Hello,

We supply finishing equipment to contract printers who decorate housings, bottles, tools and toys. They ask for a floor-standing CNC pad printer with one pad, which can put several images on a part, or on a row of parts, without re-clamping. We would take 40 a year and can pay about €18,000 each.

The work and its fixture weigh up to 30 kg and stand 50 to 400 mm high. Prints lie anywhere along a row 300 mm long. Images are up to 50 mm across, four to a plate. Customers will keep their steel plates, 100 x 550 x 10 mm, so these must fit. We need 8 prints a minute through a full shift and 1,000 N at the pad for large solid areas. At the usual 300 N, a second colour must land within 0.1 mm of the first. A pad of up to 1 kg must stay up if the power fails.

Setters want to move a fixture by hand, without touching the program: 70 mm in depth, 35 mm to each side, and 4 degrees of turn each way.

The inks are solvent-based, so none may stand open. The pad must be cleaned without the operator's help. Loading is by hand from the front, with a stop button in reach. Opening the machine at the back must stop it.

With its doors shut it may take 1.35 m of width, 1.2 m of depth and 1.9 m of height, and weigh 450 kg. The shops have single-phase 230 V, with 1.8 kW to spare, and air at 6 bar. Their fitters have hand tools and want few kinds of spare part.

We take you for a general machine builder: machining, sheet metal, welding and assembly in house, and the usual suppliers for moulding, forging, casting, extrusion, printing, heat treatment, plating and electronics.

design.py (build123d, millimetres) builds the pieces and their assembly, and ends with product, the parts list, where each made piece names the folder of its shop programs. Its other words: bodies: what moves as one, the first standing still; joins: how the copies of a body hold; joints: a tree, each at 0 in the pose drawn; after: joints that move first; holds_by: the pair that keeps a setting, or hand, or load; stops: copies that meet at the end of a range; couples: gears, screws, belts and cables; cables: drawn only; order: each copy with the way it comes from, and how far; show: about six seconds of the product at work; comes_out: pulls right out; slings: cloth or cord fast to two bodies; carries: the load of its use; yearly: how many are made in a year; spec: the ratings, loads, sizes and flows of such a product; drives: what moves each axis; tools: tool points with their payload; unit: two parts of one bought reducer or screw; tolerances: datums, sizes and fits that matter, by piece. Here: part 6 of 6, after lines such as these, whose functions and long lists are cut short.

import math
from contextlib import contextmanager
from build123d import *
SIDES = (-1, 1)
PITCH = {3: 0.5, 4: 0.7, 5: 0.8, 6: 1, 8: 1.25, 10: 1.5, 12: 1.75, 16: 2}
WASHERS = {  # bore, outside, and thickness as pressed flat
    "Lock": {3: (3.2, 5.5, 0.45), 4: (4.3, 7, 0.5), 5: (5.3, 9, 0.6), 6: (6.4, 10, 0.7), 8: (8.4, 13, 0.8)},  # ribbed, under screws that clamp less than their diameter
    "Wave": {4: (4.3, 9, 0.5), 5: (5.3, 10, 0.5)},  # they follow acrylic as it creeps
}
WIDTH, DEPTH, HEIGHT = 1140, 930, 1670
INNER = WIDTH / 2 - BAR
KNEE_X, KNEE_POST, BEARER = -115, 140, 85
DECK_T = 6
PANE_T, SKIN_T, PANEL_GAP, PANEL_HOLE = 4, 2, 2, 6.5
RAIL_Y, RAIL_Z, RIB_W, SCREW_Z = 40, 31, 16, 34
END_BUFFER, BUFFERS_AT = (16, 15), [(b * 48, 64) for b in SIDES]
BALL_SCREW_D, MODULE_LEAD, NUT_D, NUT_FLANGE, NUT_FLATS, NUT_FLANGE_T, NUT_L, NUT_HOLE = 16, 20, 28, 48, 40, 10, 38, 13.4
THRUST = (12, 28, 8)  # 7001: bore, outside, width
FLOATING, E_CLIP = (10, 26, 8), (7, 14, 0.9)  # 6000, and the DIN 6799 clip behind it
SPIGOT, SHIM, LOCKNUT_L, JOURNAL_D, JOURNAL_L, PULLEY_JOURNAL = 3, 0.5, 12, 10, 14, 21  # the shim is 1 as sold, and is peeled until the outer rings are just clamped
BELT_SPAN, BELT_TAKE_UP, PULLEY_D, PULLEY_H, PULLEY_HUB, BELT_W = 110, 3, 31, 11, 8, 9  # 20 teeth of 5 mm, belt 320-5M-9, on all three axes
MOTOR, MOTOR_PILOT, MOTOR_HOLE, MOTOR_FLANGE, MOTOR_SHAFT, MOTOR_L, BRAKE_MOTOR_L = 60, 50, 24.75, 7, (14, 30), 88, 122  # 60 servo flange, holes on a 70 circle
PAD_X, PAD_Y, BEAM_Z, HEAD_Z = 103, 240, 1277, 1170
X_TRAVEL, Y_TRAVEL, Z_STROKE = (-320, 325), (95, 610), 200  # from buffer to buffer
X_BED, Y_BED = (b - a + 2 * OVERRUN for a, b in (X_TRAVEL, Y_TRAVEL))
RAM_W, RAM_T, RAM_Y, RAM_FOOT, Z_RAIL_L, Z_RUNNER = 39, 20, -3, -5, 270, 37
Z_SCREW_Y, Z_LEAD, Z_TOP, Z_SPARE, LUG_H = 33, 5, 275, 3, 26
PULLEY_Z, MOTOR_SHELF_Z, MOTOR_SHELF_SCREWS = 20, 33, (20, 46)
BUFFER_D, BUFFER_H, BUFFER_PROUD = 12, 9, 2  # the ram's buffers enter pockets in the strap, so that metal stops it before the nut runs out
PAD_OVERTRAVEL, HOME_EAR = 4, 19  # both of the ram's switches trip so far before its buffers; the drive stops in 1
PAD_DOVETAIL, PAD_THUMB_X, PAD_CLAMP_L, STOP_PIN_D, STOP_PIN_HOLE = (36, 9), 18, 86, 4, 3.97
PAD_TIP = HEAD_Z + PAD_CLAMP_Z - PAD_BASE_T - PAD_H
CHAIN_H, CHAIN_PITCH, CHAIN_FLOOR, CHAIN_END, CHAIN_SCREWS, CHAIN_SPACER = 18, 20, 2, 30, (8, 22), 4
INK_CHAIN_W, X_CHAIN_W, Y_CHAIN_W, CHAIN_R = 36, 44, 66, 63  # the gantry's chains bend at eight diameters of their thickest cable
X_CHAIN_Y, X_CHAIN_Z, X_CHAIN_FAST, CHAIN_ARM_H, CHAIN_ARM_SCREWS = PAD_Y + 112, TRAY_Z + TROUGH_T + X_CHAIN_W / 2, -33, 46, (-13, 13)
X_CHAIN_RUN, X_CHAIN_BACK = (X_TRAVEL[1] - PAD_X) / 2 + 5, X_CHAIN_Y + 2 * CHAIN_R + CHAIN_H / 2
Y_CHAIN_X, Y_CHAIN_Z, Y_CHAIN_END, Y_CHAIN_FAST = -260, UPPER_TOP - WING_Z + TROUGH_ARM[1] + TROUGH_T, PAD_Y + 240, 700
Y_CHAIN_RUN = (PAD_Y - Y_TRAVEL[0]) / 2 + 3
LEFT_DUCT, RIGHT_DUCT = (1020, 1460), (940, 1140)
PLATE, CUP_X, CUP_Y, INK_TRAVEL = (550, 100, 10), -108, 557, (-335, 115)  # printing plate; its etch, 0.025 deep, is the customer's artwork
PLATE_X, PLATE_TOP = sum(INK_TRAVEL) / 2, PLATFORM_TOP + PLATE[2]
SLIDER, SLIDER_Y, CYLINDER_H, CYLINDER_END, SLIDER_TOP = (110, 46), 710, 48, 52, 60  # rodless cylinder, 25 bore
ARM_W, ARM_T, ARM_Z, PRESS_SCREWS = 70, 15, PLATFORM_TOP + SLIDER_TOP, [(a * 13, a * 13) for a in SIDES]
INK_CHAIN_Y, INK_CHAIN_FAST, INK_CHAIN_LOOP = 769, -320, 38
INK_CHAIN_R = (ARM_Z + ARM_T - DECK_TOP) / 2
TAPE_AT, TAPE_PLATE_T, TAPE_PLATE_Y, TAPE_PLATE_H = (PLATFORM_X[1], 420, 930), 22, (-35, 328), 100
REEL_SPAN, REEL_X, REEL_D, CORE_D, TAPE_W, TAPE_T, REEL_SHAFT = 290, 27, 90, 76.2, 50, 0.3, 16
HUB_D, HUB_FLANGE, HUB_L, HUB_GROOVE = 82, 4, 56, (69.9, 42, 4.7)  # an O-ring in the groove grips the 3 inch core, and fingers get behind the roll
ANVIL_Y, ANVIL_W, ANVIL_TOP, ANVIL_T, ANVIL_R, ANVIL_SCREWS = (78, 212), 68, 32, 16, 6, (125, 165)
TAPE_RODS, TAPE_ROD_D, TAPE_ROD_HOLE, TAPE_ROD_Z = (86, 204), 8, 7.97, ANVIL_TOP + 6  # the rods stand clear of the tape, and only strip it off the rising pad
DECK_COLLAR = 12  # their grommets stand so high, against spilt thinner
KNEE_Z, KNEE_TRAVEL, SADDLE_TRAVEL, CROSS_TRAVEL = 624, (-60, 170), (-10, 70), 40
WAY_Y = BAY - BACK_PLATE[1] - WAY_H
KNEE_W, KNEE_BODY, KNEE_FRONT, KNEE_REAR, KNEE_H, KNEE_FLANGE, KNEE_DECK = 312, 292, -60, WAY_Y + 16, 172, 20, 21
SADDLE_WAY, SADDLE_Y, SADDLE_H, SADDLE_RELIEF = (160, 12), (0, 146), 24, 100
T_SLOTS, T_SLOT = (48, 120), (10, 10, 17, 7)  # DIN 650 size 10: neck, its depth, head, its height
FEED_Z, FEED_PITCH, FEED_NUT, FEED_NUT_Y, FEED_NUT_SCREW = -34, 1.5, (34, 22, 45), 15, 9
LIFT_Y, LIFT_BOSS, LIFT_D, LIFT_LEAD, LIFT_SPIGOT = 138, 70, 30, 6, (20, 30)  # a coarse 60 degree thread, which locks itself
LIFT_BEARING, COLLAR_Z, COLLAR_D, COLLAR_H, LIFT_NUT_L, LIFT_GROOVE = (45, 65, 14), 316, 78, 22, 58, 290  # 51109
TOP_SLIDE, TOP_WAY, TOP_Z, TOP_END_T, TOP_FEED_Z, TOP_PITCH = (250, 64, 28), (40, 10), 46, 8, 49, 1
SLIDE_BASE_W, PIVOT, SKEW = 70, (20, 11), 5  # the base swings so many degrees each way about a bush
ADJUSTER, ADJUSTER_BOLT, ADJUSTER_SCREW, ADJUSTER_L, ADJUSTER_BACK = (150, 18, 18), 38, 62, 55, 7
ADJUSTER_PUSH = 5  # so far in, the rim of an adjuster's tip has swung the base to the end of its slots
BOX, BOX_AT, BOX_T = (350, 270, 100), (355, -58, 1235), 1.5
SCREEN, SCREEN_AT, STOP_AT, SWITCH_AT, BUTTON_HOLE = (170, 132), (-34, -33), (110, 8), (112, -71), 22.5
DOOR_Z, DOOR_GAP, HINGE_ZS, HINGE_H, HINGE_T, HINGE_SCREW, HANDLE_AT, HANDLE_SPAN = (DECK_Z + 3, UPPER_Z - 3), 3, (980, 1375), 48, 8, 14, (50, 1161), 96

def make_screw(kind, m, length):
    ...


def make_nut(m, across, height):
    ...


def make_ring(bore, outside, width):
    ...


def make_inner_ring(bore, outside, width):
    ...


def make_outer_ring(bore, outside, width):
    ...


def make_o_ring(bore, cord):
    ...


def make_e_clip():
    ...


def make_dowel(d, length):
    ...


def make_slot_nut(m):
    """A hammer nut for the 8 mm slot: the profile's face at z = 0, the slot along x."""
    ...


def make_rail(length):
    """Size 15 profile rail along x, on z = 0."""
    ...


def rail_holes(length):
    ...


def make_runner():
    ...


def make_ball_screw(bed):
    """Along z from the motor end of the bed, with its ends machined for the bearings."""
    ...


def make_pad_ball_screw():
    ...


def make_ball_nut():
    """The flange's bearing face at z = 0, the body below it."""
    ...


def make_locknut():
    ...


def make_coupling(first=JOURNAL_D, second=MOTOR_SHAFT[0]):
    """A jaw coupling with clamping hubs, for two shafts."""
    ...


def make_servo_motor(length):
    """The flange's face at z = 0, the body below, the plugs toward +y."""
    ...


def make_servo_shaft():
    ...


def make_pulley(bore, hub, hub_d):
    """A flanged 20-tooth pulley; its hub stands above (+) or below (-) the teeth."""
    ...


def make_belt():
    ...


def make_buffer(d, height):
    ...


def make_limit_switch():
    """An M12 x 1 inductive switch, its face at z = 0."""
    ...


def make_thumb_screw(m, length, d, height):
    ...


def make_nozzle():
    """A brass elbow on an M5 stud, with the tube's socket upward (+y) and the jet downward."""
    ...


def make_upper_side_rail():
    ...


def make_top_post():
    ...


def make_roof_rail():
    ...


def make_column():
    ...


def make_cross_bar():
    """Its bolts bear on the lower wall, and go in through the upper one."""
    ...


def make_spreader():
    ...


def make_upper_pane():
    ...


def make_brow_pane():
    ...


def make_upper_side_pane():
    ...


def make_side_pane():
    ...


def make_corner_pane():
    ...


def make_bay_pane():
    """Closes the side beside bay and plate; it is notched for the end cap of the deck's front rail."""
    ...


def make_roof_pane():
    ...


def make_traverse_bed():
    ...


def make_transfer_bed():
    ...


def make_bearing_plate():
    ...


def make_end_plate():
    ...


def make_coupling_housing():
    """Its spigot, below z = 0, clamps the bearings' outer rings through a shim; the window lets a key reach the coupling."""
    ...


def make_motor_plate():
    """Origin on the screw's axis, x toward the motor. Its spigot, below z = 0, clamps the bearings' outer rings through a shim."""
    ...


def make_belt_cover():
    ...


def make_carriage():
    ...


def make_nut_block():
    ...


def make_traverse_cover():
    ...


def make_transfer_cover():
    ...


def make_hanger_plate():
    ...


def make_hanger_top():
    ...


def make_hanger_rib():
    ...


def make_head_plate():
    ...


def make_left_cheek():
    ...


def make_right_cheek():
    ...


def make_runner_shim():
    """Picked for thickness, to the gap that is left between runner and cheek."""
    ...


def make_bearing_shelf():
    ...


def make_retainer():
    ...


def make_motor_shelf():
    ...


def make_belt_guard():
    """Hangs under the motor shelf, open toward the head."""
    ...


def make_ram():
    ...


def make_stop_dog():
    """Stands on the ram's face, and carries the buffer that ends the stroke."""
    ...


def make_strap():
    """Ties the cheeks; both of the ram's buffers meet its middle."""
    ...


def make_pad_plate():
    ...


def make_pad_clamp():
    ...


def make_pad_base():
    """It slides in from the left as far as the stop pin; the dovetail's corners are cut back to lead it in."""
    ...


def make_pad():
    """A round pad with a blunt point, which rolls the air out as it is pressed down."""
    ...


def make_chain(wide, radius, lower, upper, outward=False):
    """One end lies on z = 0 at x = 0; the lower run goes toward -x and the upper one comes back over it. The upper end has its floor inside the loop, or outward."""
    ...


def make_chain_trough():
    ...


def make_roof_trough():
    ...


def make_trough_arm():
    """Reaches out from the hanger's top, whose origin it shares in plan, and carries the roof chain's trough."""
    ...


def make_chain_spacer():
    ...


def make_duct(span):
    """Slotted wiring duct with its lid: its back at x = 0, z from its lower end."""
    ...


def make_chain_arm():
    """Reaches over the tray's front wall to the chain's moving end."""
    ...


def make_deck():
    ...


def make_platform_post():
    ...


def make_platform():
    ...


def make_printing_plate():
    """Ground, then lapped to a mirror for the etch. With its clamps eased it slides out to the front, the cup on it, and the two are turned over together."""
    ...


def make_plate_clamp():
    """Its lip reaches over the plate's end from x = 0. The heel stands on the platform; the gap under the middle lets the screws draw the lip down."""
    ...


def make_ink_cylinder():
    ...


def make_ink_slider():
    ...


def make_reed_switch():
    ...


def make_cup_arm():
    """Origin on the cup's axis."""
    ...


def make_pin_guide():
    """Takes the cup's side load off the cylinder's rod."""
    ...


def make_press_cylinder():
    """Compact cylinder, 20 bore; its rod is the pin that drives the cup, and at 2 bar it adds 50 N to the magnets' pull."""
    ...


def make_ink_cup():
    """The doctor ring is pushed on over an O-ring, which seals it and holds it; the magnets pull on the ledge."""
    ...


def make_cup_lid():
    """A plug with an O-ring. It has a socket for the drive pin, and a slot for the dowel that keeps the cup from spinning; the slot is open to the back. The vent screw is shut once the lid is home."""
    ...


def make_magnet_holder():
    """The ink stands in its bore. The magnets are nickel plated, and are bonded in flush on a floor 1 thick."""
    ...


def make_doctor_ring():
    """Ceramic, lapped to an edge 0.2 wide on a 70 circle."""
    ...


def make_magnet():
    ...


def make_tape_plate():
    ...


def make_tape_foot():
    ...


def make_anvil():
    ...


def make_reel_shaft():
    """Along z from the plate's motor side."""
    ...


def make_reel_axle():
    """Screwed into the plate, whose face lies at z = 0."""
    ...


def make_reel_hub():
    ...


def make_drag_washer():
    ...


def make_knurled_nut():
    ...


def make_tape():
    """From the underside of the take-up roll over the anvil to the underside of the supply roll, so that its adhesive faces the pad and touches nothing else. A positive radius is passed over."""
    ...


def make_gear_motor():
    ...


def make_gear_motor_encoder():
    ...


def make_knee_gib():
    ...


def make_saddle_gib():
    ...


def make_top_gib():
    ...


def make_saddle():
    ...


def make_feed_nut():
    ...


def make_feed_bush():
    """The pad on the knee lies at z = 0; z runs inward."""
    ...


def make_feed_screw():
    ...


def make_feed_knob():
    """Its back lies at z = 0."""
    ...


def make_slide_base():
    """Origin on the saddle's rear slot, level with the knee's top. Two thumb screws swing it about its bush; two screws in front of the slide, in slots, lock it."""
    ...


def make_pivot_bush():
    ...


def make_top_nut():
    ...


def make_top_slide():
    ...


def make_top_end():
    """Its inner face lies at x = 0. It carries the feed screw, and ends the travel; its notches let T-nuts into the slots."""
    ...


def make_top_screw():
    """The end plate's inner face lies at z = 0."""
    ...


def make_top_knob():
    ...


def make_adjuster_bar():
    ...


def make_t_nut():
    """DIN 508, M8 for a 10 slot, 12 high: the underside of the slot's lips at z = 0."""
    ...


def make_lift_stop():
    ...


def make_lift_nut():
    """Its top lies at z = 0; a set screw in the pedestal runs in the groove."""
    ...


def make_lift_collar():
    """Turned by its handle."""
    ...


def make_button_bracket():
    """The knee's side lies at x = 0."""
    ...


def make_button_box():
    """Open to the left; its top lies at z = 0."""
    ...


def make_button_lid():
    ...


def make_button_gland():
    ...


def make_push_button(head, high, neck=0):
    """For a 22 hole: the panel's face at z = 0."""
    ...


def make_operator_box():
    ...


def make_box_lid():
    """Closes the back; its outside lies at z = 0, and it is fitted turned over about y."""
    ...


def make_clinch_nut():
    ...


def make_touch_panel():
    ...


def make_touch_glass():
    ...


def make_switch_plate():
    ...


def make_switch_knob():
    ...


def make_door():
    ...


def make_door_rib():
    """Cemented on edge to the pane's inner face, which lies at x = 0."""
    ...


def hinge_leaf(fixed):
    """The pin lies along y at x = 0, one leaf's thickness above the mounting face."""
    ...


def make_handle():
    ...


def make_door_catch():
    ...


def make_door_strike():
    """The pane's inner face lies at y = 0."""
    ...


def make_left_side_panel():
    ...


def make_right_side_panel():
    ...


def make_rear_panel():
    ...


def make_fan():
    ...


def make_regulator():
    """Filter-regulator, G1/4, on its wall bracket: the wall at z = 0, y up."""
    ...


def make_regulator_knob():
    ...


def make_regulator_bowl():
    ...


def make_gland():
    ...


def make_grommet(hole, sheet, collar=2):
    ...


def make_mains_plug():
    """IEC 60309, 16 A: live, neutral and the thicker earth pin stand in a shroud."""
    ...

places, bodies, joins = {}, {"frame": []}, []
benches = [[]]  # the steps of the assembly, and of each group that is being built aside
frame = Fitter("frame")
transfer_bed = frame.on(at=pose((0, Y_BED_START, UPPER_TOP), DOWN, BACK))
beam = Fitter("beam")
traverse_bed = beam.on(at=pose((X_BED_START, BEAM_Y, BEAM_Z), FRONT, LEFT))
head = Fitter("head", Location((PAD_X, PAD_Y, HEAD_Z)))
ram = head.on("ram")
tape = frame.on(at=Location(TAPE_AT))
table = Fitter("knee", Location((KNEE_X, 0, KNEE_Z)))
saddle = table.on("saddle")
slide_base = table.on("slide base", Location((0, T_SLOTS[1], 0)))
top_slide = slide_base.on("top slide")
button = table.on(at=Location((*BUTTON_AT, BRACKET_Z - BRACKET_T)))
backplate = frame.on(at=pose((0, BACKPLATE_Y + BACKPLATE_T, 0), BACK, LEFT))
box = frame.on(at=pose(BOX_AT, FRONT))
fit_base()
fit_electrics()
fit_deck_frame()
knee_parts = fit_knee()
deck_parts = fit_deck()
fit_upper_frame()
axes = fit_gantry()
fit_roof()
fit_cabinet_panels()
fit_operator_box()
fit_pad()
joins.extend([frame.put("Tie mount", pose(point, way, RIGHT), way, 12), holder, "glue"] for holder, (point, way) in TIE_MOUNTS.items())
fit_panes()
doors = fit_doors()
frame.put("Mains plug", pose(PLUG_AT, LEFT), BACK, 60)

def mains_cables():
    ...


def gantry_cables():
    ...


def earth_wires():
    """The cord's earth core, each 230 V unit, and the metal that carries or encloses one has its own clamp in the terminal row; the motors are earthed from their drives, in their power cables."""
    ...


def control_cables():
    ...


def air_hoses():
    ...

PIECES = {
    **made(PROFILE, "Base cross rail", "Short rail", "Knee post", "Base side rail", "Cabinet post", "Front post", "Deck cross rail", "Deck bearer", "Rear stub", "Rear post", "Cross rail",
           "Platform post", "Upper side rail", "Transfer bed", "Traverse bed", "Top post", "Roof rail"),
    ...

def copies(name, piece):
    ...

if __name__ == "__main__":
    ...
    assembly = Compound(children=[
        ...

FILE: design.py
        *copies("Lift nut", make_lift_nut()),  # Lift nut
        *copies("Lift collar", make_lift_collar()),  # Lift collar
        *copies("Lift handle", make_dowel(8, 80)),  # Lift handle
        *copies("Lift stop", make_lift_stop()),  # Lift stop
        *copies("Saddle", make_saddle()),  # Saddle
        *copies("Saddle gib", make_saddle_gib()),  # Saddle gib
        *copies("Saddle lock screw", make_thumb_screw(6, 80, 25, 16)),  # Saddle lock screw
        *copies("Feed nut", make_feed_nut()),  # Feed nut
        *copies("Feed screw", make_feed_screw()),  # Feed screw
        *copies("Feed bush", make_feed_bush()),  # Feed bush
        *copies("Feed knob", make_feed_knob()),  # Feed knob
        *copies("T-nut", make_t_nut()),  # T-nut
        *copies("Pivot bush", make_pivot_bush()),  # Pivot bush
        *copies("Slide base", make_slide_base()),  # Slide base
        *copies("Washer M6", make_ring(6.4, 12, 1.6)),  # Washer M6
        *copies("Top nut", make_top_nut()),  # Top nut
        *copies("Top slide", make_top_slide()),  # Top slide
        *copies("Top gib", make_top_gib()),  # Top gib
        *copies("Top lock screw", make_thumb_screw(4, 20, 16, 12)),  # Top lock screw
        *copies("Top screw", make_top_screw()),  # Top screw
        *copies("Top end", make_top_end()),  # Top end
        *copies("Top knob", make_top_knob()),  # Top knob
        *copies("Adjuster bar", make_adjuster_bar()),  # Adjuster bar
        *copies("Adjuster screw", make_thumb_screw(6, ADJUSTER_L, 16, 22)),  # Adjuster screw
        *copies("Button bracket", make_button_bracket()),  # Button bracket
        *copies("Button box", make_button_box()),  # Button box
        *copies("Start button", make_push_button(36, 15)),  # Start button
        *copies("Button nut", make_nut(22, 28, 5)),  # Button nut
        *copies("Button gland", make_button_gland()),  # Button gland
        *copies("Button lid", make_button_lid()),  # Button lid
        *copies("Knee gib", make_knee_gib()),  # Knee gib
        *copies("Knee lock screw", make_thumb_screw(6, 80, 25, 16)),  # Knee lock screw
        *copies("Deck", make_deck()),  # Deck
        *copies("Grommet 44x60", make_grommet(44, DECK_T, DECK_COLLAR)),  # Grommet 44x60
        *copies("Grommet 30x60", make_grommet(30, DECK_T, DECK_COLLAR)),  # Grommet 30x60
        *copies("Grommet 16x60", make_grommet(16, DECK_T, DECK_COLLAR)),  # Grommet 16x60
        *copies("Tape plate", make_tape_plate()),  # Tape plate
        *copies("Tape foot", make_tape_foot()),  # Tape foot
        *copies("Tape rod", make_dowel(TAPE_ROD_D, 80)),  # Tape rod
        *copies("Reel bearing outer ring", make_outer_ring(*THRUST)),  # Reel bearing outer ring
        *copies("Reel bearing inner ring", make_inner_ring(*THRUST)),  # Reel bearing inner ring
        *copies("Reel shaft", make_reel_shaft()),  # Reel shaft
        *copies("Shim", make_ring(22, THRUST[1] - 0.1, SHIM)),  # Shim
        *copies("Locknut", make_locknut()),  # Locknut
        *copies("Coupling housing", make_coupling_housing()),  # Coupling housing
        *copies("Coupling", make_coupling()),  # Coupling
        *copies("Gear motor", make_gear_motor()),  # Gear motor
        *copies("Gear motor shaft", make_servo_shaft()),  # Gear motor shaft
        *copies("Gear motor encoder", make_gear_motor_encoder()),  # Gear motor encoder
        *copies("Reel axle", make_reel_axle()),  # Reel axle
        *copies("Platform post", make_platform_post()),  # Platform post
        *copies("Platform", make_platform()),  # Platform
        *copies("Printing plate", make_printing_plate()),  # Printing plate
        *copies("Plate clamp", make_plate_clamp()),  # Plate clamp
        *copies("Ink cylinder", make_ink_cylinder()),  # Ink cylinder
        *copies("Ink slider", make_ink_slider()),  # Ink slider
        *copies("Reed switch", make_reed_switch()),  # Reed switch
        *copies("Ink cup", make_ink_cup()),  # Ink cup
        *copies("Magnet holder", make_magnet_holder()),  # Magnet holder
        *copies("Magnet", make_magnet()),  # Magnet
        *copies("O-ring", make_o_ring(62, 2)),  # O-ring
        *copies("Doctor ring", make_doctor_ring()),  # Doctor ring
        *copies("Cup lid", make_cup_lid()),  # Cup lid
        *copies("Lid O-ring", make_o_ring(51, 3)),  # Lid O-ring
        *copies("Cup arm", make_cup_arm()),  # Cup arm
        *copies("Pin guide", make_pin_guide()),  # Pin guide
        *copies("Cup dowel", make_dowel(6, 24)),  # Cup dowel
        *copies("Press cylinder", make_press_cylinder()),  # Press cylinder
        *copies("Ink chain", make_chain(INK_CHAIN_W, INK_CHAIN_R, INK_CHAIN_LOOP - INK_CHAIN_FAST, INK_CHAIN_LOOP - CUP_X - 15)),  # Ink chain
        *copies("Anvil", make_anvil()),  # Anvil
        *copies("Reel hub", make_reel_hub()),  # Reel hub
        *copies("Hub O-ring", make_o_ring(69.5, 3.5)),  # Hub O-ring
        *copies("Tape roll", make_ring(CORE_D, REEL_D, TAPE_W)),  # Tape roll
        *copies("Drag washer", make_drag_washer()),  # Drag washer
        *copies("Knurled nut", make_knurled_nut()),  # Knurled nut
        *copies("Tape", make_tape()),  # Tape
        *copies("Column", make_column()),  # Column
        *copies("Left duct", make_duct(LEFT_DUCT)),  # Left duct
        *copies("Right duct", make_duct(RIGHT_DUCT)),  # Right duct
        *copies("Upper side rail", make_upper_side_rail()),  # Upper side rail
        *copies("Spreader", make_spreader()),  # Spreader
        *copies("Transfer bed", make_transfer_bed()),  # Transfer bed
        *copies("Runner", make_runner()),  # Runner
        *copies("Transfer rail", make_rail(Y_BED - 8)),  # Transfer rail
        *copies("Transfer ball screw", make_ball_screw(Y_BED)),  # Transfer ball screw
        *copies("Transfer ball nut", make_ball_nut()),  # Transfer ball nut
        *copies("Nut block", make_nut_block()),  # Nut block
        *copies("Carriage", make_carriage()),  # Carriage
        *copies("Floating bearing outer ring", make_outer_ring(*FLOATING)),  # Floating bearing outer ring
        *copies("Floating bearing inner ring", make_inner_ring(*FLOATING)),  # Floating bearing inner ring
        *copies("E-clip", make_e_clip()),  # E-clip
        *copies("Bearing plate", make_bearing_plate()),  # Bearing plate
        *copies("End buffer", make_buffer(*END_BUFFER)),  # End buffer
        *copies("End plate", make_end_plate()),  # End plate
        *copies("Thrust bearing outer ring", make_outer_ring(*THRUST)),  # Thrust bearing outer ring
        *copies("Thrust bearing inner ring", make_inner_ring(*THRUST)),  # Thrust bearing inner ring

        *copies("Servo motor", make_servo_motor(MOTOR_L)),  # Servo motor
        *copies("Servo shaft", make_servo_shaft()),  # Servo shaft
        *copies("Motor plate", make_motor_plate()),  # Motor plate
        *copies("Module pulley", make_pulley(JOURNAL_D, PULLEY_HUB, 22)),  # Module pulley
        *copies("Belt cover", make_belt_cover()),  # Belt cover
        *copies("Limit switch", make_limit_switch()),  # Limit switch
        *copies("Switch nut", make_nut(12, 18, 6)),  # Switch nut
        *copies("Transfer cover", make_transfer_cover()),  # Transfer cover
        *copies("Cross bar", make_cross_bar()),  # Cross bar
        *copies("Hanger plate", make_hanger_plate()),  # Hanger plate
        *copies("Hanger rib", make_hanger_rib()),  # Hanger rib
        *copies("Hanger top", make_hanger_top()),  # Hanger top
        *copies("Traverse bed", make_traverse_bed()),  # Traverse bed
        *copies("Traverse rail", make_rail(X_BED - 8)),  # Traverse rail
        *copies("Traverse ball screw", make_ball_screw(X_BED)),  # Traverse ball screw
        *copies("Traverse ball nut", make_ball_nut()),  # Traverse ball nut
        *copies("Traverse cover", make_traverse_cover()),  # Traverse cover
        *copies("Head plate", make_head_plate()),  # Head plate
        *copies("Left cheek", make_left_cheek()),  # Left cheek
        *copies("Right cheek", make_right_cheek()),  # Right cheek
        *copies("Motor shelf", make_motor_shelf()),  # Motor shelf
        *copies("Bearing shelf", make_bearing_shelf()),  # Bearing shelf
        *copies("Belt", make_belt()),  # Belt
        *copies("Ram", make_ram()),  # Ram
        *copies("Ram rail", make_rail(Z_RAIL_L)),  # Ram rail
        *copies("Pad ball screw", make_pad_ball_screw()),  # Pad ball screw
        *copies("Pad ball nut", make_ball_nut()),  # Pad ball nut
        *copies("Screw pulley", make_pulley(THRUST[0], 2 * THRUST[2] - PULLEY_Z, 17)),  # Screw pulley
        *copies("Stop dog", make_stop_dog()),  # Stop dog
        *copies("Buffer", make_buffer(BUFFER_D, BUFFER_H)),  # Buffer
        *copies("Runner shim", make_runner_shim()),  # Runner shim
        *copies("Retainer", make_retainer()),  # Retainer
        *copies("Brake motor", make_servo_motor(BRAKE_MOTOR_L)),  # Brake motor
        *copies("Brake motor shaft", make_servo_shaft()),  # Brake motor shaft
        *copies("Motor pulley", make_pulley(MOTOR_SHAFT[0], PULLEY_HUB, 26)),  # Motor pulley
        *copies("Nut M5", make_nut(5, 8, 4.7)),  # Nut M5
        *copies("Belt guard", make_belt_guard()),  # Belt guard
        *copies("Strap", make_strap()),  # Strap
        *copies("Air nozzle", make_nozzle()),  # Air nozzle
        *copies("Pad clamp", make_pad_clamp()),  # Pad clamp
        *copies("Stop pin", make_dowel(STOP_PIN_D, 16)),  # Stop pin
        *copies("Pad plate", make_pad_plate()),  # Pad plate
        *copies("Chain arm", make_chain_arm()),  # Chain arm
        *copies("Chain trough", make_chain_trough()),  # Chain trough
        *copies("Traverse chain", make_chain(X_CHAIN_W, CHAIN_R, X_CHAIN_RUN, X_CHAIN_RUN + PAD_X - CHAIN_END / 2 - X_CHAIN_FAST, True)),  # Traverse chain
        *copies("Chain spacer", make_chain_spacer()),  # Chain spacer
        *copies("Trough arm", make_trough_arm()),  # Trough arm
        *copies("Roof trough", make_roof_trough()),  # Roof trough
        *copies("Transfer chain", make_chain(Y_CHAIN_W, CHAIN_R, Y_CHAIN_RUN, Y_CHAIN_RUN + Y_CHAIN_FAST - Y_CHAIN_END)),  # Transfer chain
        *copies("Nut M8", make_nut(8, 13, 6.8)),  # Nut M8
        *copies("Top post", make_top_post()),  # Top post
        *copies("Roof rail", make_roof_rail()),  # Roof rail
        *copies("Slot nut M5", make_slot_nut(5)),  # Slot nut M5
        *copies("Roof pane", make_roof_pane()),  # Roof pane
        *copies("Left side panel", make_left_side_panel()),  # Left side panel
        *copies("Regulator", make_regulator()),  # Regulator
        *copies("Regulator knob", make_regulator_knob()),  # Regulator knob
        *copies("Regulator bowl", make_regulator_bowl()),  # Regulator bowl
        *copies("Grommet 16x20", make_grommet(16, SKIN_T)),  # Grommet 16x20
        *copies("Right side panel", make_right_side_panel()),  # Right side panel
        *copies("Fan", make_fan()),  # Fan
        *copies("Rear panel", make_rear_panel()),  # Rear panel
        *copies("Cable gland", make_gland()),  # Cable gland
        *copies("Operator box", make_operator_box()),  # Operator box
        *copies("Touch panel", make_touch_panel()),  # Touch panel
        *copies("Touch glass", make_touch_glass()),  # Touch glass
        *copies("Stop legend", make_ring(BUTTON_HOLE, 60, 1)),  # Stop legend
        *copies("Stop button", make_push_button(40, 34, 16)),  # Stop button
        *copies("Main switch", make_switch_plate()),  # Main switch
        *copies("Main switch knob", make_switch_knob()),  # Main switch knob
        *copies("Box lid", make_box_lid()),  # Box lid
        *copies("Clinch nut", make_clinch_nut()),  # Clinch nut
        *copies("Grommet 30x15", make_grommet(30, BOX_T)),  # Grommet 30x15
        *copies("Pad base", make_pad_base()),  # Pad base
        *copies("Pad", make_pad()),  # Pad
        *copies("Pad thumb screw", make_thumb_screw(5, 20, 13, 12)),  # Pad thumb screw
        *copies("Upper pane", make_upper_pane()),  # Upper pane
        *copies("Brow pane", make_brow_pane()),  # Brow pane
        *copies("Upper side pane", make_upper_side_pane()),  # Upper side pane
        *copies("Side pane", make_side_pane()),  # Side pane
        *copies("Corner pane", make_corner_pane()),  # Corner pane
        *copies("Bay pane", make_bay_pane()),  # Bay pane
        *copies("Door catch", make_door_catch()),  # Door catch
        *copies("Door", make_door()),  # Door
        *copies("Door rib", make_door_rib()),  # Door rib
        *copies("Washer M5", make_ring(5.3, 10, 1)),  # Washer M5
        *copies("Wave washer M4", make_ring(*WASHERS["Wave"][4])),  # Wave washer M4
        *copies("Wave washer M5", make_ring(*WASHERS["Wave"][5])),  # Wave washer M5
        *copies("Lock washer M3", make_ring(*WASHERS["Lock"][3])),  # Lock washer M3
        *copies("Lock washer M4", make_ring(*WASHERS["Lock"][4])),  # Lock washer M4
        *copies("Lock washer M5", make_ring(*WASHERS["Lock"][5])),  # Lock washer M5
        *copies("Lock washer M6", make_ring(*WASHERS["Lock"][6])),  # Lock washer M6
        *copies("Lock washer M8", make_ring(*WASHERS["Lock"][8])),  # Lock washer M8
        *copies("Hinge post leaf", hinge_leaf(True)),  # Hinge post leaf
        *copies("Hinge door leaf", hinge_leaf(False)),  # Hinge door leaf
        *copies("Handle", make_handle()),  # Handle
        *copies("Door strike", make_door_strike()),  # Door strike
        *copies("Mains plug", make_mains_plug()),  # Mains plug
        *copies("Button screw M3x6", make_screw("Button", 3, 6)),  # Button screw M3x6
        *copies("Button screw M3x10", make_screw("Button", 3, 10)),  # Button screw M3x10
        *copies("Button screw M4x6", make_screw("Button", 4, 6)),  # Button screw M4x6
        *copies("Button screw M4x8", make_screw("Button", 4, 8)),  # Button screw M4x8
        *copies("Button screw M4x10", make_screw("Button", 4, 10)),  # Button screw M4x10
        *copies("Button screw M4x12", make_screw("Button", 4, 12)),  # Button screw M4x12
        *copies("Button screw M5x10", make_screw("Button", 5, 10)),  # Button screw M5x10
        *copies("Button screw M5x12", make_screw("Button", 5, 12)),  # Button screw M5x12
        *copies("Button screw M6x10", make_screw("Button", 6, 10)),  # Button screw M6x10
        *copies("Button screw M6x12", make_screw("Button", 6, 12)),  # Button screw M6x12
        *copies("Button screw M6x16", make_screw("Button", 6, 16)),  # Button screw M6x16
        *copies("Button screw M6x20", make_screw("Button", 6, 20)),  # Button screw M6x20
        *copies("Button screw M6x25", make_screw("Button", 6, 25)),  # Button screw M6x25
        *copies("Button screw M6x30", make_screw("Button", 6, 30)),  # Button screw M6x30
        *copies("Button screw M8x25", make_screw("Button", 8, 25)),  # Button screw M8x25
        *copies("Button screw M8x30", make_screw("Button", 8, 30)),  # Button screw M8x30
        *copies("Cap screw M3x14", make_screw("Cap", 3, 14)),  # Cap screw M3x14
        *copies("Cap screw M4x8", make_screw("Cap", 4, 8)),  # Cap screw M4x8
        *copies("Cap screw M4x12", make_screw("Cap", 4, 12)),  # Cap screw M4x12
        *copies("Cap screw M4x18", make_screw("Cap", 4, 18)),  # Cap screw M4x18
        *copies("Cap screw M4x20", make_screw("Cap", 4, 20)),  # Cap screw M4x20
        *copies("Cap screw M5x12", make_screw("Cap", 5, 12)),  # Cap screw M5x12
        *copies("Cap screw M5x16", make_screw("Cap", 5, 16)),  # Cap screw M5x16
        *copies("Cap screw M5x18", make_screw("Cap", 5, 18)),  # Cap screw M5x18
        *copies("Cap screw M5x20", make_screw("Cap", 5, 20)),  # Cap screw M5x20
        *copies("Cap screw M5x25", make_screw("Cap", 5, 25)),  # Cap screw M5x25
        *copies("Cap screw M5x30", make_screw("Cap", 5, 30)),  # Cap screw M5x30
        *copies("Cap screw M5x50", make_screw("Cap", 5, 50)),  # Cap screw M5x50
        *copies("Cap screw M5x65", make_screw("Cap", 5, 65)),  # Cap screw M5x65
        *copies("Cap screw M5x75", make_screw("Cap", 5, 75)),  # Cap screw M5x75
        *copies("Cap screw M6x12", make_screw("Cap", 6, 12)),  # Cap screw M6x12
        *copies("Cap screw M6x16", make_screw("Cap", 6, 16)),  # Cap screw M6x16
        *copies("Cap screw M6x20", make_screw("Cap", 6, 20)),  # Cap screw M6x20
        *copies("Cap screw M6x25", make_screw("Cap", 6, 25)),  # Cap screw M6x25
        *copies("Cap screw M6x30", make_screw("Cap", 6, 30)),  # Cap screw M6x30
        *copies("Cap screw M6x100", make_screw("Cap", 6, 100)),  # Cap screw M6x100
        *copies("Cap screw M8x20", make_screw("Cap", 8, 20)),  # Cap screw M8x20
        *copies("Cap screw M8x25", make_screw("Cap", 8, 25)),  # Cap screw M8x25
        *copies("Cap screw M8x30", make_screw("Cap", 8, 30)),  # Cap screw M8x30
        *copies("Cap screw M8x35", make_screw("Cap", 8, 35)),  # Cap screw M8x35
        *copies("Cap screw M8x65", make_screw("Cap", 8, 65)),  # Cap screw M8x65
        *copies("Cap screw M8x70", make_screw("Cap", 8, 70)),  # Cap screw M8x70
        *copies("Set screw M4x5", make_screw("Set", 4, 5)),  # Set screw M4x5
        *copies("Set screw M4x12", make_screw("Set", 4, 12)),  # Set screw M4x12
        *copies("Set screw M6x16", make_screw("Set", 6, 16)),  # Set screw M6x16
        *copies("Set screw M6x20", make_screw("Set", 6, 20)),  # Set screw M6x20
    ])

BACKED_OFF, SCREWED_OUT = (-360 * back / PITCH[6] for back in (ADJUSTER_BACK, T_SLOTS[1] - T_SLOTS[0] - (SLIDE_BASE_W - ADJUSTER[1]) / 2 + 1))
SCREWED_IN = 360 * ADJUSTER_PUSH / PITCH[6]
ADJUSTERS = list(knee_parts["top"]["adjusters"])
PAD_UP = -PAD_OVERTRAVEL - 1
product = {
    "name": "CNC pad printing machine",
    "yearly": 40,
    "pieces": PIECES,
    "bodies": bodies,
    "joins": joins,
    "joints": [
        {"name": "transfer", "type": "slide", "on": "frame", "moves": "beam", "at": axes["transfer"]["at"], "axis": [0, 1, 0], "range": [y - PAD_Y for y in Y_TRAVEL]},
        {"name": "traverse", "type": "slide", "on": "beam", "moves": "head", "at": axes["traverse"]["at"], "axis": [1, 0, 0], "range": [x - PAD_X for x in X_TRAVEL]},
        {"name": "pad", "type": "slide", "on": "head", "moves": "ram", "at": head.point(0, 0, 0), "axis": [0, 0, 1], "range": [-Z_STROKE, 0]},
        {"name": "transfer screw", "type": "hinge", "on": "frame", "moves": "transfer screw", "at": axes["transfer"]["at"], "axis": [0, 1, 0]},
        {"name": "traverse screw", "type": "hinge", "on": "beam", "moves": "traverse screw", "at": axes["traverse"]["at"], "axis": [1, 0, 0]},
        {"name": "pad screw", "type": "hinge", "on": "head", "moves": "pad screw", "at": head.point(0, Z_SCREW_Y, 0), "axis": [0, 0, 1]},
        {"name": "pad rotor", "type": "hinge", "on": "head", "moves": "pad rotor", "at": head.point(BELT_SPAN, Z_SCREW_Y, 0), "axis": [0, 0, 1]},
        {"name": "transfer rotor", "type": "hinge", "on": "frame", "moves": "transfer rotor", "at": axes["transfer"]["rotor at"], "axis": [0, 1, 0]},
        {"name": "traverse rotor", "type": "hinge", "on": "beam", "moves": "traverse rotor", "at": axes["traverse"]["rotor at"], "axis": [1, 0, 0]},
        {"name": "inking", "type": "slide", "on": "frame", "moves": "cup carriage", "at": [CUP_X, SLIDER_Y, ARM_Z], "axis": [1, 0, 0], "range": [x - CUP_X for x in INK_TRAVEL]},
        {"name": "tape feed", "type": "hinge", "on": "frame", "moves": "take-up reel", "at": TAPE_AT, "axis": [1, 0, 0]},
        {"name": "tape supply", "type": "hinge", "on": "frame", "moves": "supply reel", "at": tape.point(0, REEL_SPAN, 0), "axis": [1, 0, 0], "holds_by": deck_parts["drag"]},
        {"name": "knee", "type": "slide", "on": "frame", "moves": "knee", "at": table.point(0, WAY_Y, -KNEE_H / 2), "axis": [0, 0, 1], "range": KNEE_TRAVEL, "holds_by": knee_parts["lift"]},
        {"name": "lift collar", "type": "hinge", "on": "frame", "moves": "lift collar", "at": [KNEE_X, LIFT_Y, COLLAR_Z], "axis": [0, 0, 1]},
        {"name": "saddle", "type": "slide", "on": "knee", "moves": "saddle", "at": table.point(0, FEED_NUT_Y, 0), "axis": [0, 1, 0], "range": SADDLE_TRAVEL},
        {"name": "feed knob", "type": "hinge", "on": "knee", "moves": "feed screw", "at": table.point(0, KNEE_FRONT, FEED_Z), "axis": [0, 1, 0]},
        *({"name": name, "type": "screw", "on": "saddle", "moves": name, "at": knee_parts["top"]["adjusters"][name], "axis": [0, 1, 0], "pitch": PITCH[6], "range": [SCREWED_OUT, SCREWED_IN], "comes_out": True,
           "after": {other: BACKED_OFF, "skew": side * SKEW}} for side, name, other in zip(SIDES, ADJUSTERS, ADJUSTERS[::-1])),
        {"name": "skew", "type": "hinge", "on": "saddle", "moves": "slide base", "at": slide_base.point(0, 0, SADDLE_H), "axis": [0, 0, 1], "range": [-SKEW, SKEW],
         "after": dict.fromkeys(ADJUSTERS, BACKED_OFF), "holds_by": knee_parts["top"]["clamp"]},
        {"name": "top slide", "type": "slide", "on": "slide base", "moves": "top slide", "at": top_slide.point(0, 0, TOP_Z), "axis": [1, 0, 0], "range": [-CROSS_TRAVEL, CROSS_TRAVEL]},
        {"name": "top knob", "type": "hinge", "on": "top slide", "moves": "top feed screw", "at": top_slide.point(TOP_SLIDE[0] / 2, 0, TOP_FEED_Z), "axis": [1, 0, 0]},
        *({"name": name, "type": "hinge", "on": "frame", "moves": name, "at": [door["side"] * INNER, DEPTH + HINGE_T, HINGE_ZS[0]], "axis": [0, 0, -door["side"]], "range": [0, 180], "holds_by": door["shut"]}  # a magnet holds it shut
          for name, door in doors.items()),
    ],
    "stops": [
        *({"joint": "inking", "at": x - CUP_X, "between": deck_parts["cylinder"][::-1]} for x in INK_TRAVEL),
        {"joint": "knee", "at": KNEE_TRAVEL[0], "between": knee_parts["lift"]},
        {"joint": "knee", "at": KNEE_TRAVEL[1], "between": [knee_parts["washer"], knee_parts["lift"][1]]},
        *({"joint": "saddle", "at": y, "between": [knee_parts["thread"][0], knee_parts["knee"]]} for y in SADDLE_TRAVEL),
        *({"joint": "skew", "at": a * SKEW, "between": knee_parts["top"]["slot"]} for a in SIDES),
        *({"joint": "top slide", "at": a * CROSS_TRAVEL, "between": pair} for a, pair in zip(SIDES, knee_parts["top"]["stops"])),
        *({"joint": name, "at": angle, "between": door[end]} for name, door in doors.items() for angle, end in ((0, "shut"), (180, "open"))),
        *({"joint": "transfer", "at": y - PAD_Y, "between": [axes["transfer"]["carriage"], buffer]} for y, buffer in zip(Y_TRAVEL, axes["transfer"]["buffers"])),
        *({"joint": "traverse", "at": x - PAD_X, "between": [axes["traverse"]["carriage"], buffer]} for x, buffer in zip(X_TRAVEL[::-1], axes["traverse"]["buffers"])),
        *({"joint": "pad", "at": z, "between": [buffer, axes["pad"]["strap"]]} for z, buffer in zip((-Z_STROKE, 0), axes["pad"]["buffers"])),
    ],
    "couples": [
        *({"follows": f"{axis} screw", "drive": axis, "ratio": -360 / lead, "between": axes[axis]["drive"], "unit": True} for axis, lead in (("transfer", MODULE_LEAD), ("traverse", MODULE_LEAD), ("pad", Z_LEAD))),
        *({"follows": f"{axis} rotor", "drive": f"{axis} screw", "between": parts["pulleys"], "belt": parts["belt"]} for axis, parts in axes.items()),
        {"follows": "knee", "drive": "lift collar", "ratio": -LIFT_LEAD / 360, "between": knee_parts["lift"]},
        {"follows": "saddle", "drive": "feed knob", "ratio": -FEED_PITCH / 360, "between": knee_parts["thread"]},
        {"follows": "top slide", "drive": "top knob", "ratio": TOP_PITCH / 360, "between": knee_parts["top"]["thread"]},
    ],
    "drives": [
        {"joint": "transfer", "by": axes["transfer"]["motor"], "rated": 360, "peak": 1080, "speed": 800},
        {"joint": "traverse", "by": axes["traverse"]["motor"], "rated": 360, "peak": 1080, "speed": 500},
        {"joint": "pad", "by": axes["pad"]["motor"], "rated": 1390, "peak": 4100, "speed": 250, "brake": True},
        {"joint": "inking", "by": deck_parts["cylinder"], "rated": 260, "peak": 290, "speed": 300},
        {"joint": "tape feed", "by": deck_parts["tape motor"], "rated": 1, "peak": 3, "speed": 180},
    ],
    "tools": [{"on": "Pad clamp-1", "at": [PAD_X, PAD_Y, PAD_TIP], "payload_kg": 1}],
    "slings": [["Transfer chain-1", "frame", "beam"], ["Traverse chain-1", "beam", "head"], ["Ink chain-1", "frame", "cup carriage"]],  # drag chains, which roll and bend one way only
    # Supply: 230 V 10 A through the cord, main switch, breaker and filter; the contactor passes it to the three servo drives (2.8 A each, 8.4 A peak).
    # 24 V 5 A from the power supply: PLC, touch panel, safety relay, and the interface board (fused at 3 A).
    # Each servo has a screened power cable (4 x 0.5 mm2, and a pair more for the pad's brake) and an encoder cable from its own drive; a bus links drives and PLC.
    # The board switches the pad's brake (0.3 A), the tape motor (0.4 A) and the four valves on the PLC's outputs, and feeds the fan.
    # Each axis has a limit switch at both ends, on its drive's own inputs. The pad's upper one is its home too: it is homed first, and nothing else moves until it is up.
    # The pad's drive is held to its rated torque while it presses. Two reed switches, the tape's encoder, the start button and the foot switch's socket go to the PLC's inputs.
    # Stop button and both door sensors go to the safety relay. At once it calls the drives' quick stop (13 mm from full speed), drops the dump valve and tells the PLC;
    # 0.2 s later it takes the drives' torque off, and drops the contactor and the brake's supply.
    # The board has a rail for each: valves and tape motor hang on an instant contact, the brake alone on a delayed one.
    # Air, 6 bar: filter-regulator, dump valve, then one valve each for the inking cylinder, the cup's press cylinder and the nozzle that blows on the work.
    "cables": mains_cables() + earth_wires() + gantry_cables() + control_cables() + air_hoses(),
    "carries": [{"on": ["Top slide-1"], "newtons": 1700}],  # 30 kg of work and fixture, and the pad's rated thrust
    "spec": {"grams": 390000, "volts": 230, "watts": 1800},
    "tolerances": {  # a bed's rail holes are drilled and tapped in the set-up that mills its seats
        name: {"features": [{"at": [4 + x, b * RAIL_Y, RAIL_Z - 6], "d": 4, "position": 0.15} for x in rail_holes(length - 8) for b in SIDES]}
        for name, length in (("Transfer bed", Y_BED), ("Traverse bed", X_BED))
    },
    "order": benches[0],
    "show": [
        {"move": {"inking": INK_TRAVEL[0] - CUP_X, "transfer": CUP_Y - PAD_Y, "traverse": -PAD_X, "pad": PAD_UP, "lift collar": -360 * KNEE_TRAVEL[1] / LIFT_LEAD}, "seconds": 1.2},
        {"move": {"pad": PLATE_TOP - PAD_TIP}, "seconds": 0.5},
        {"move": {"pad": PAD_UP}, "seconds": 0.5},
        {"move": {"inking": 0, "transfer": T_SLOTS[1] - PAD_Y, "traverse": KNEE_X - PAD_X}, "seconds": 1.2},
        {"move": {"pad": -PAD_UP - Z_STROKE}, "seconds": 0.7},
        {"move": {"pad": PAD_UP}, "seconds": 0.7},
        {"move": {"transfer": TAPE_AT[1] + sum(ANVIL_Y) / 2 - PAD_Y, "traverse": TAPE_AT[0] + REEL_X + HUB_FLANGE + TAPE_W / 2 - PAD_X}, "seconds": 1.2},
        {"move": {"pad": TAPE_AT[2] + ANVIL_TOP + 1 - PAD_TIP}, "seconds": 0.5},
        {"move": {"pad": PAD_UP, "tape feed": -90, "tape supply": -90}, "seconds": 0.5},
    ],
}
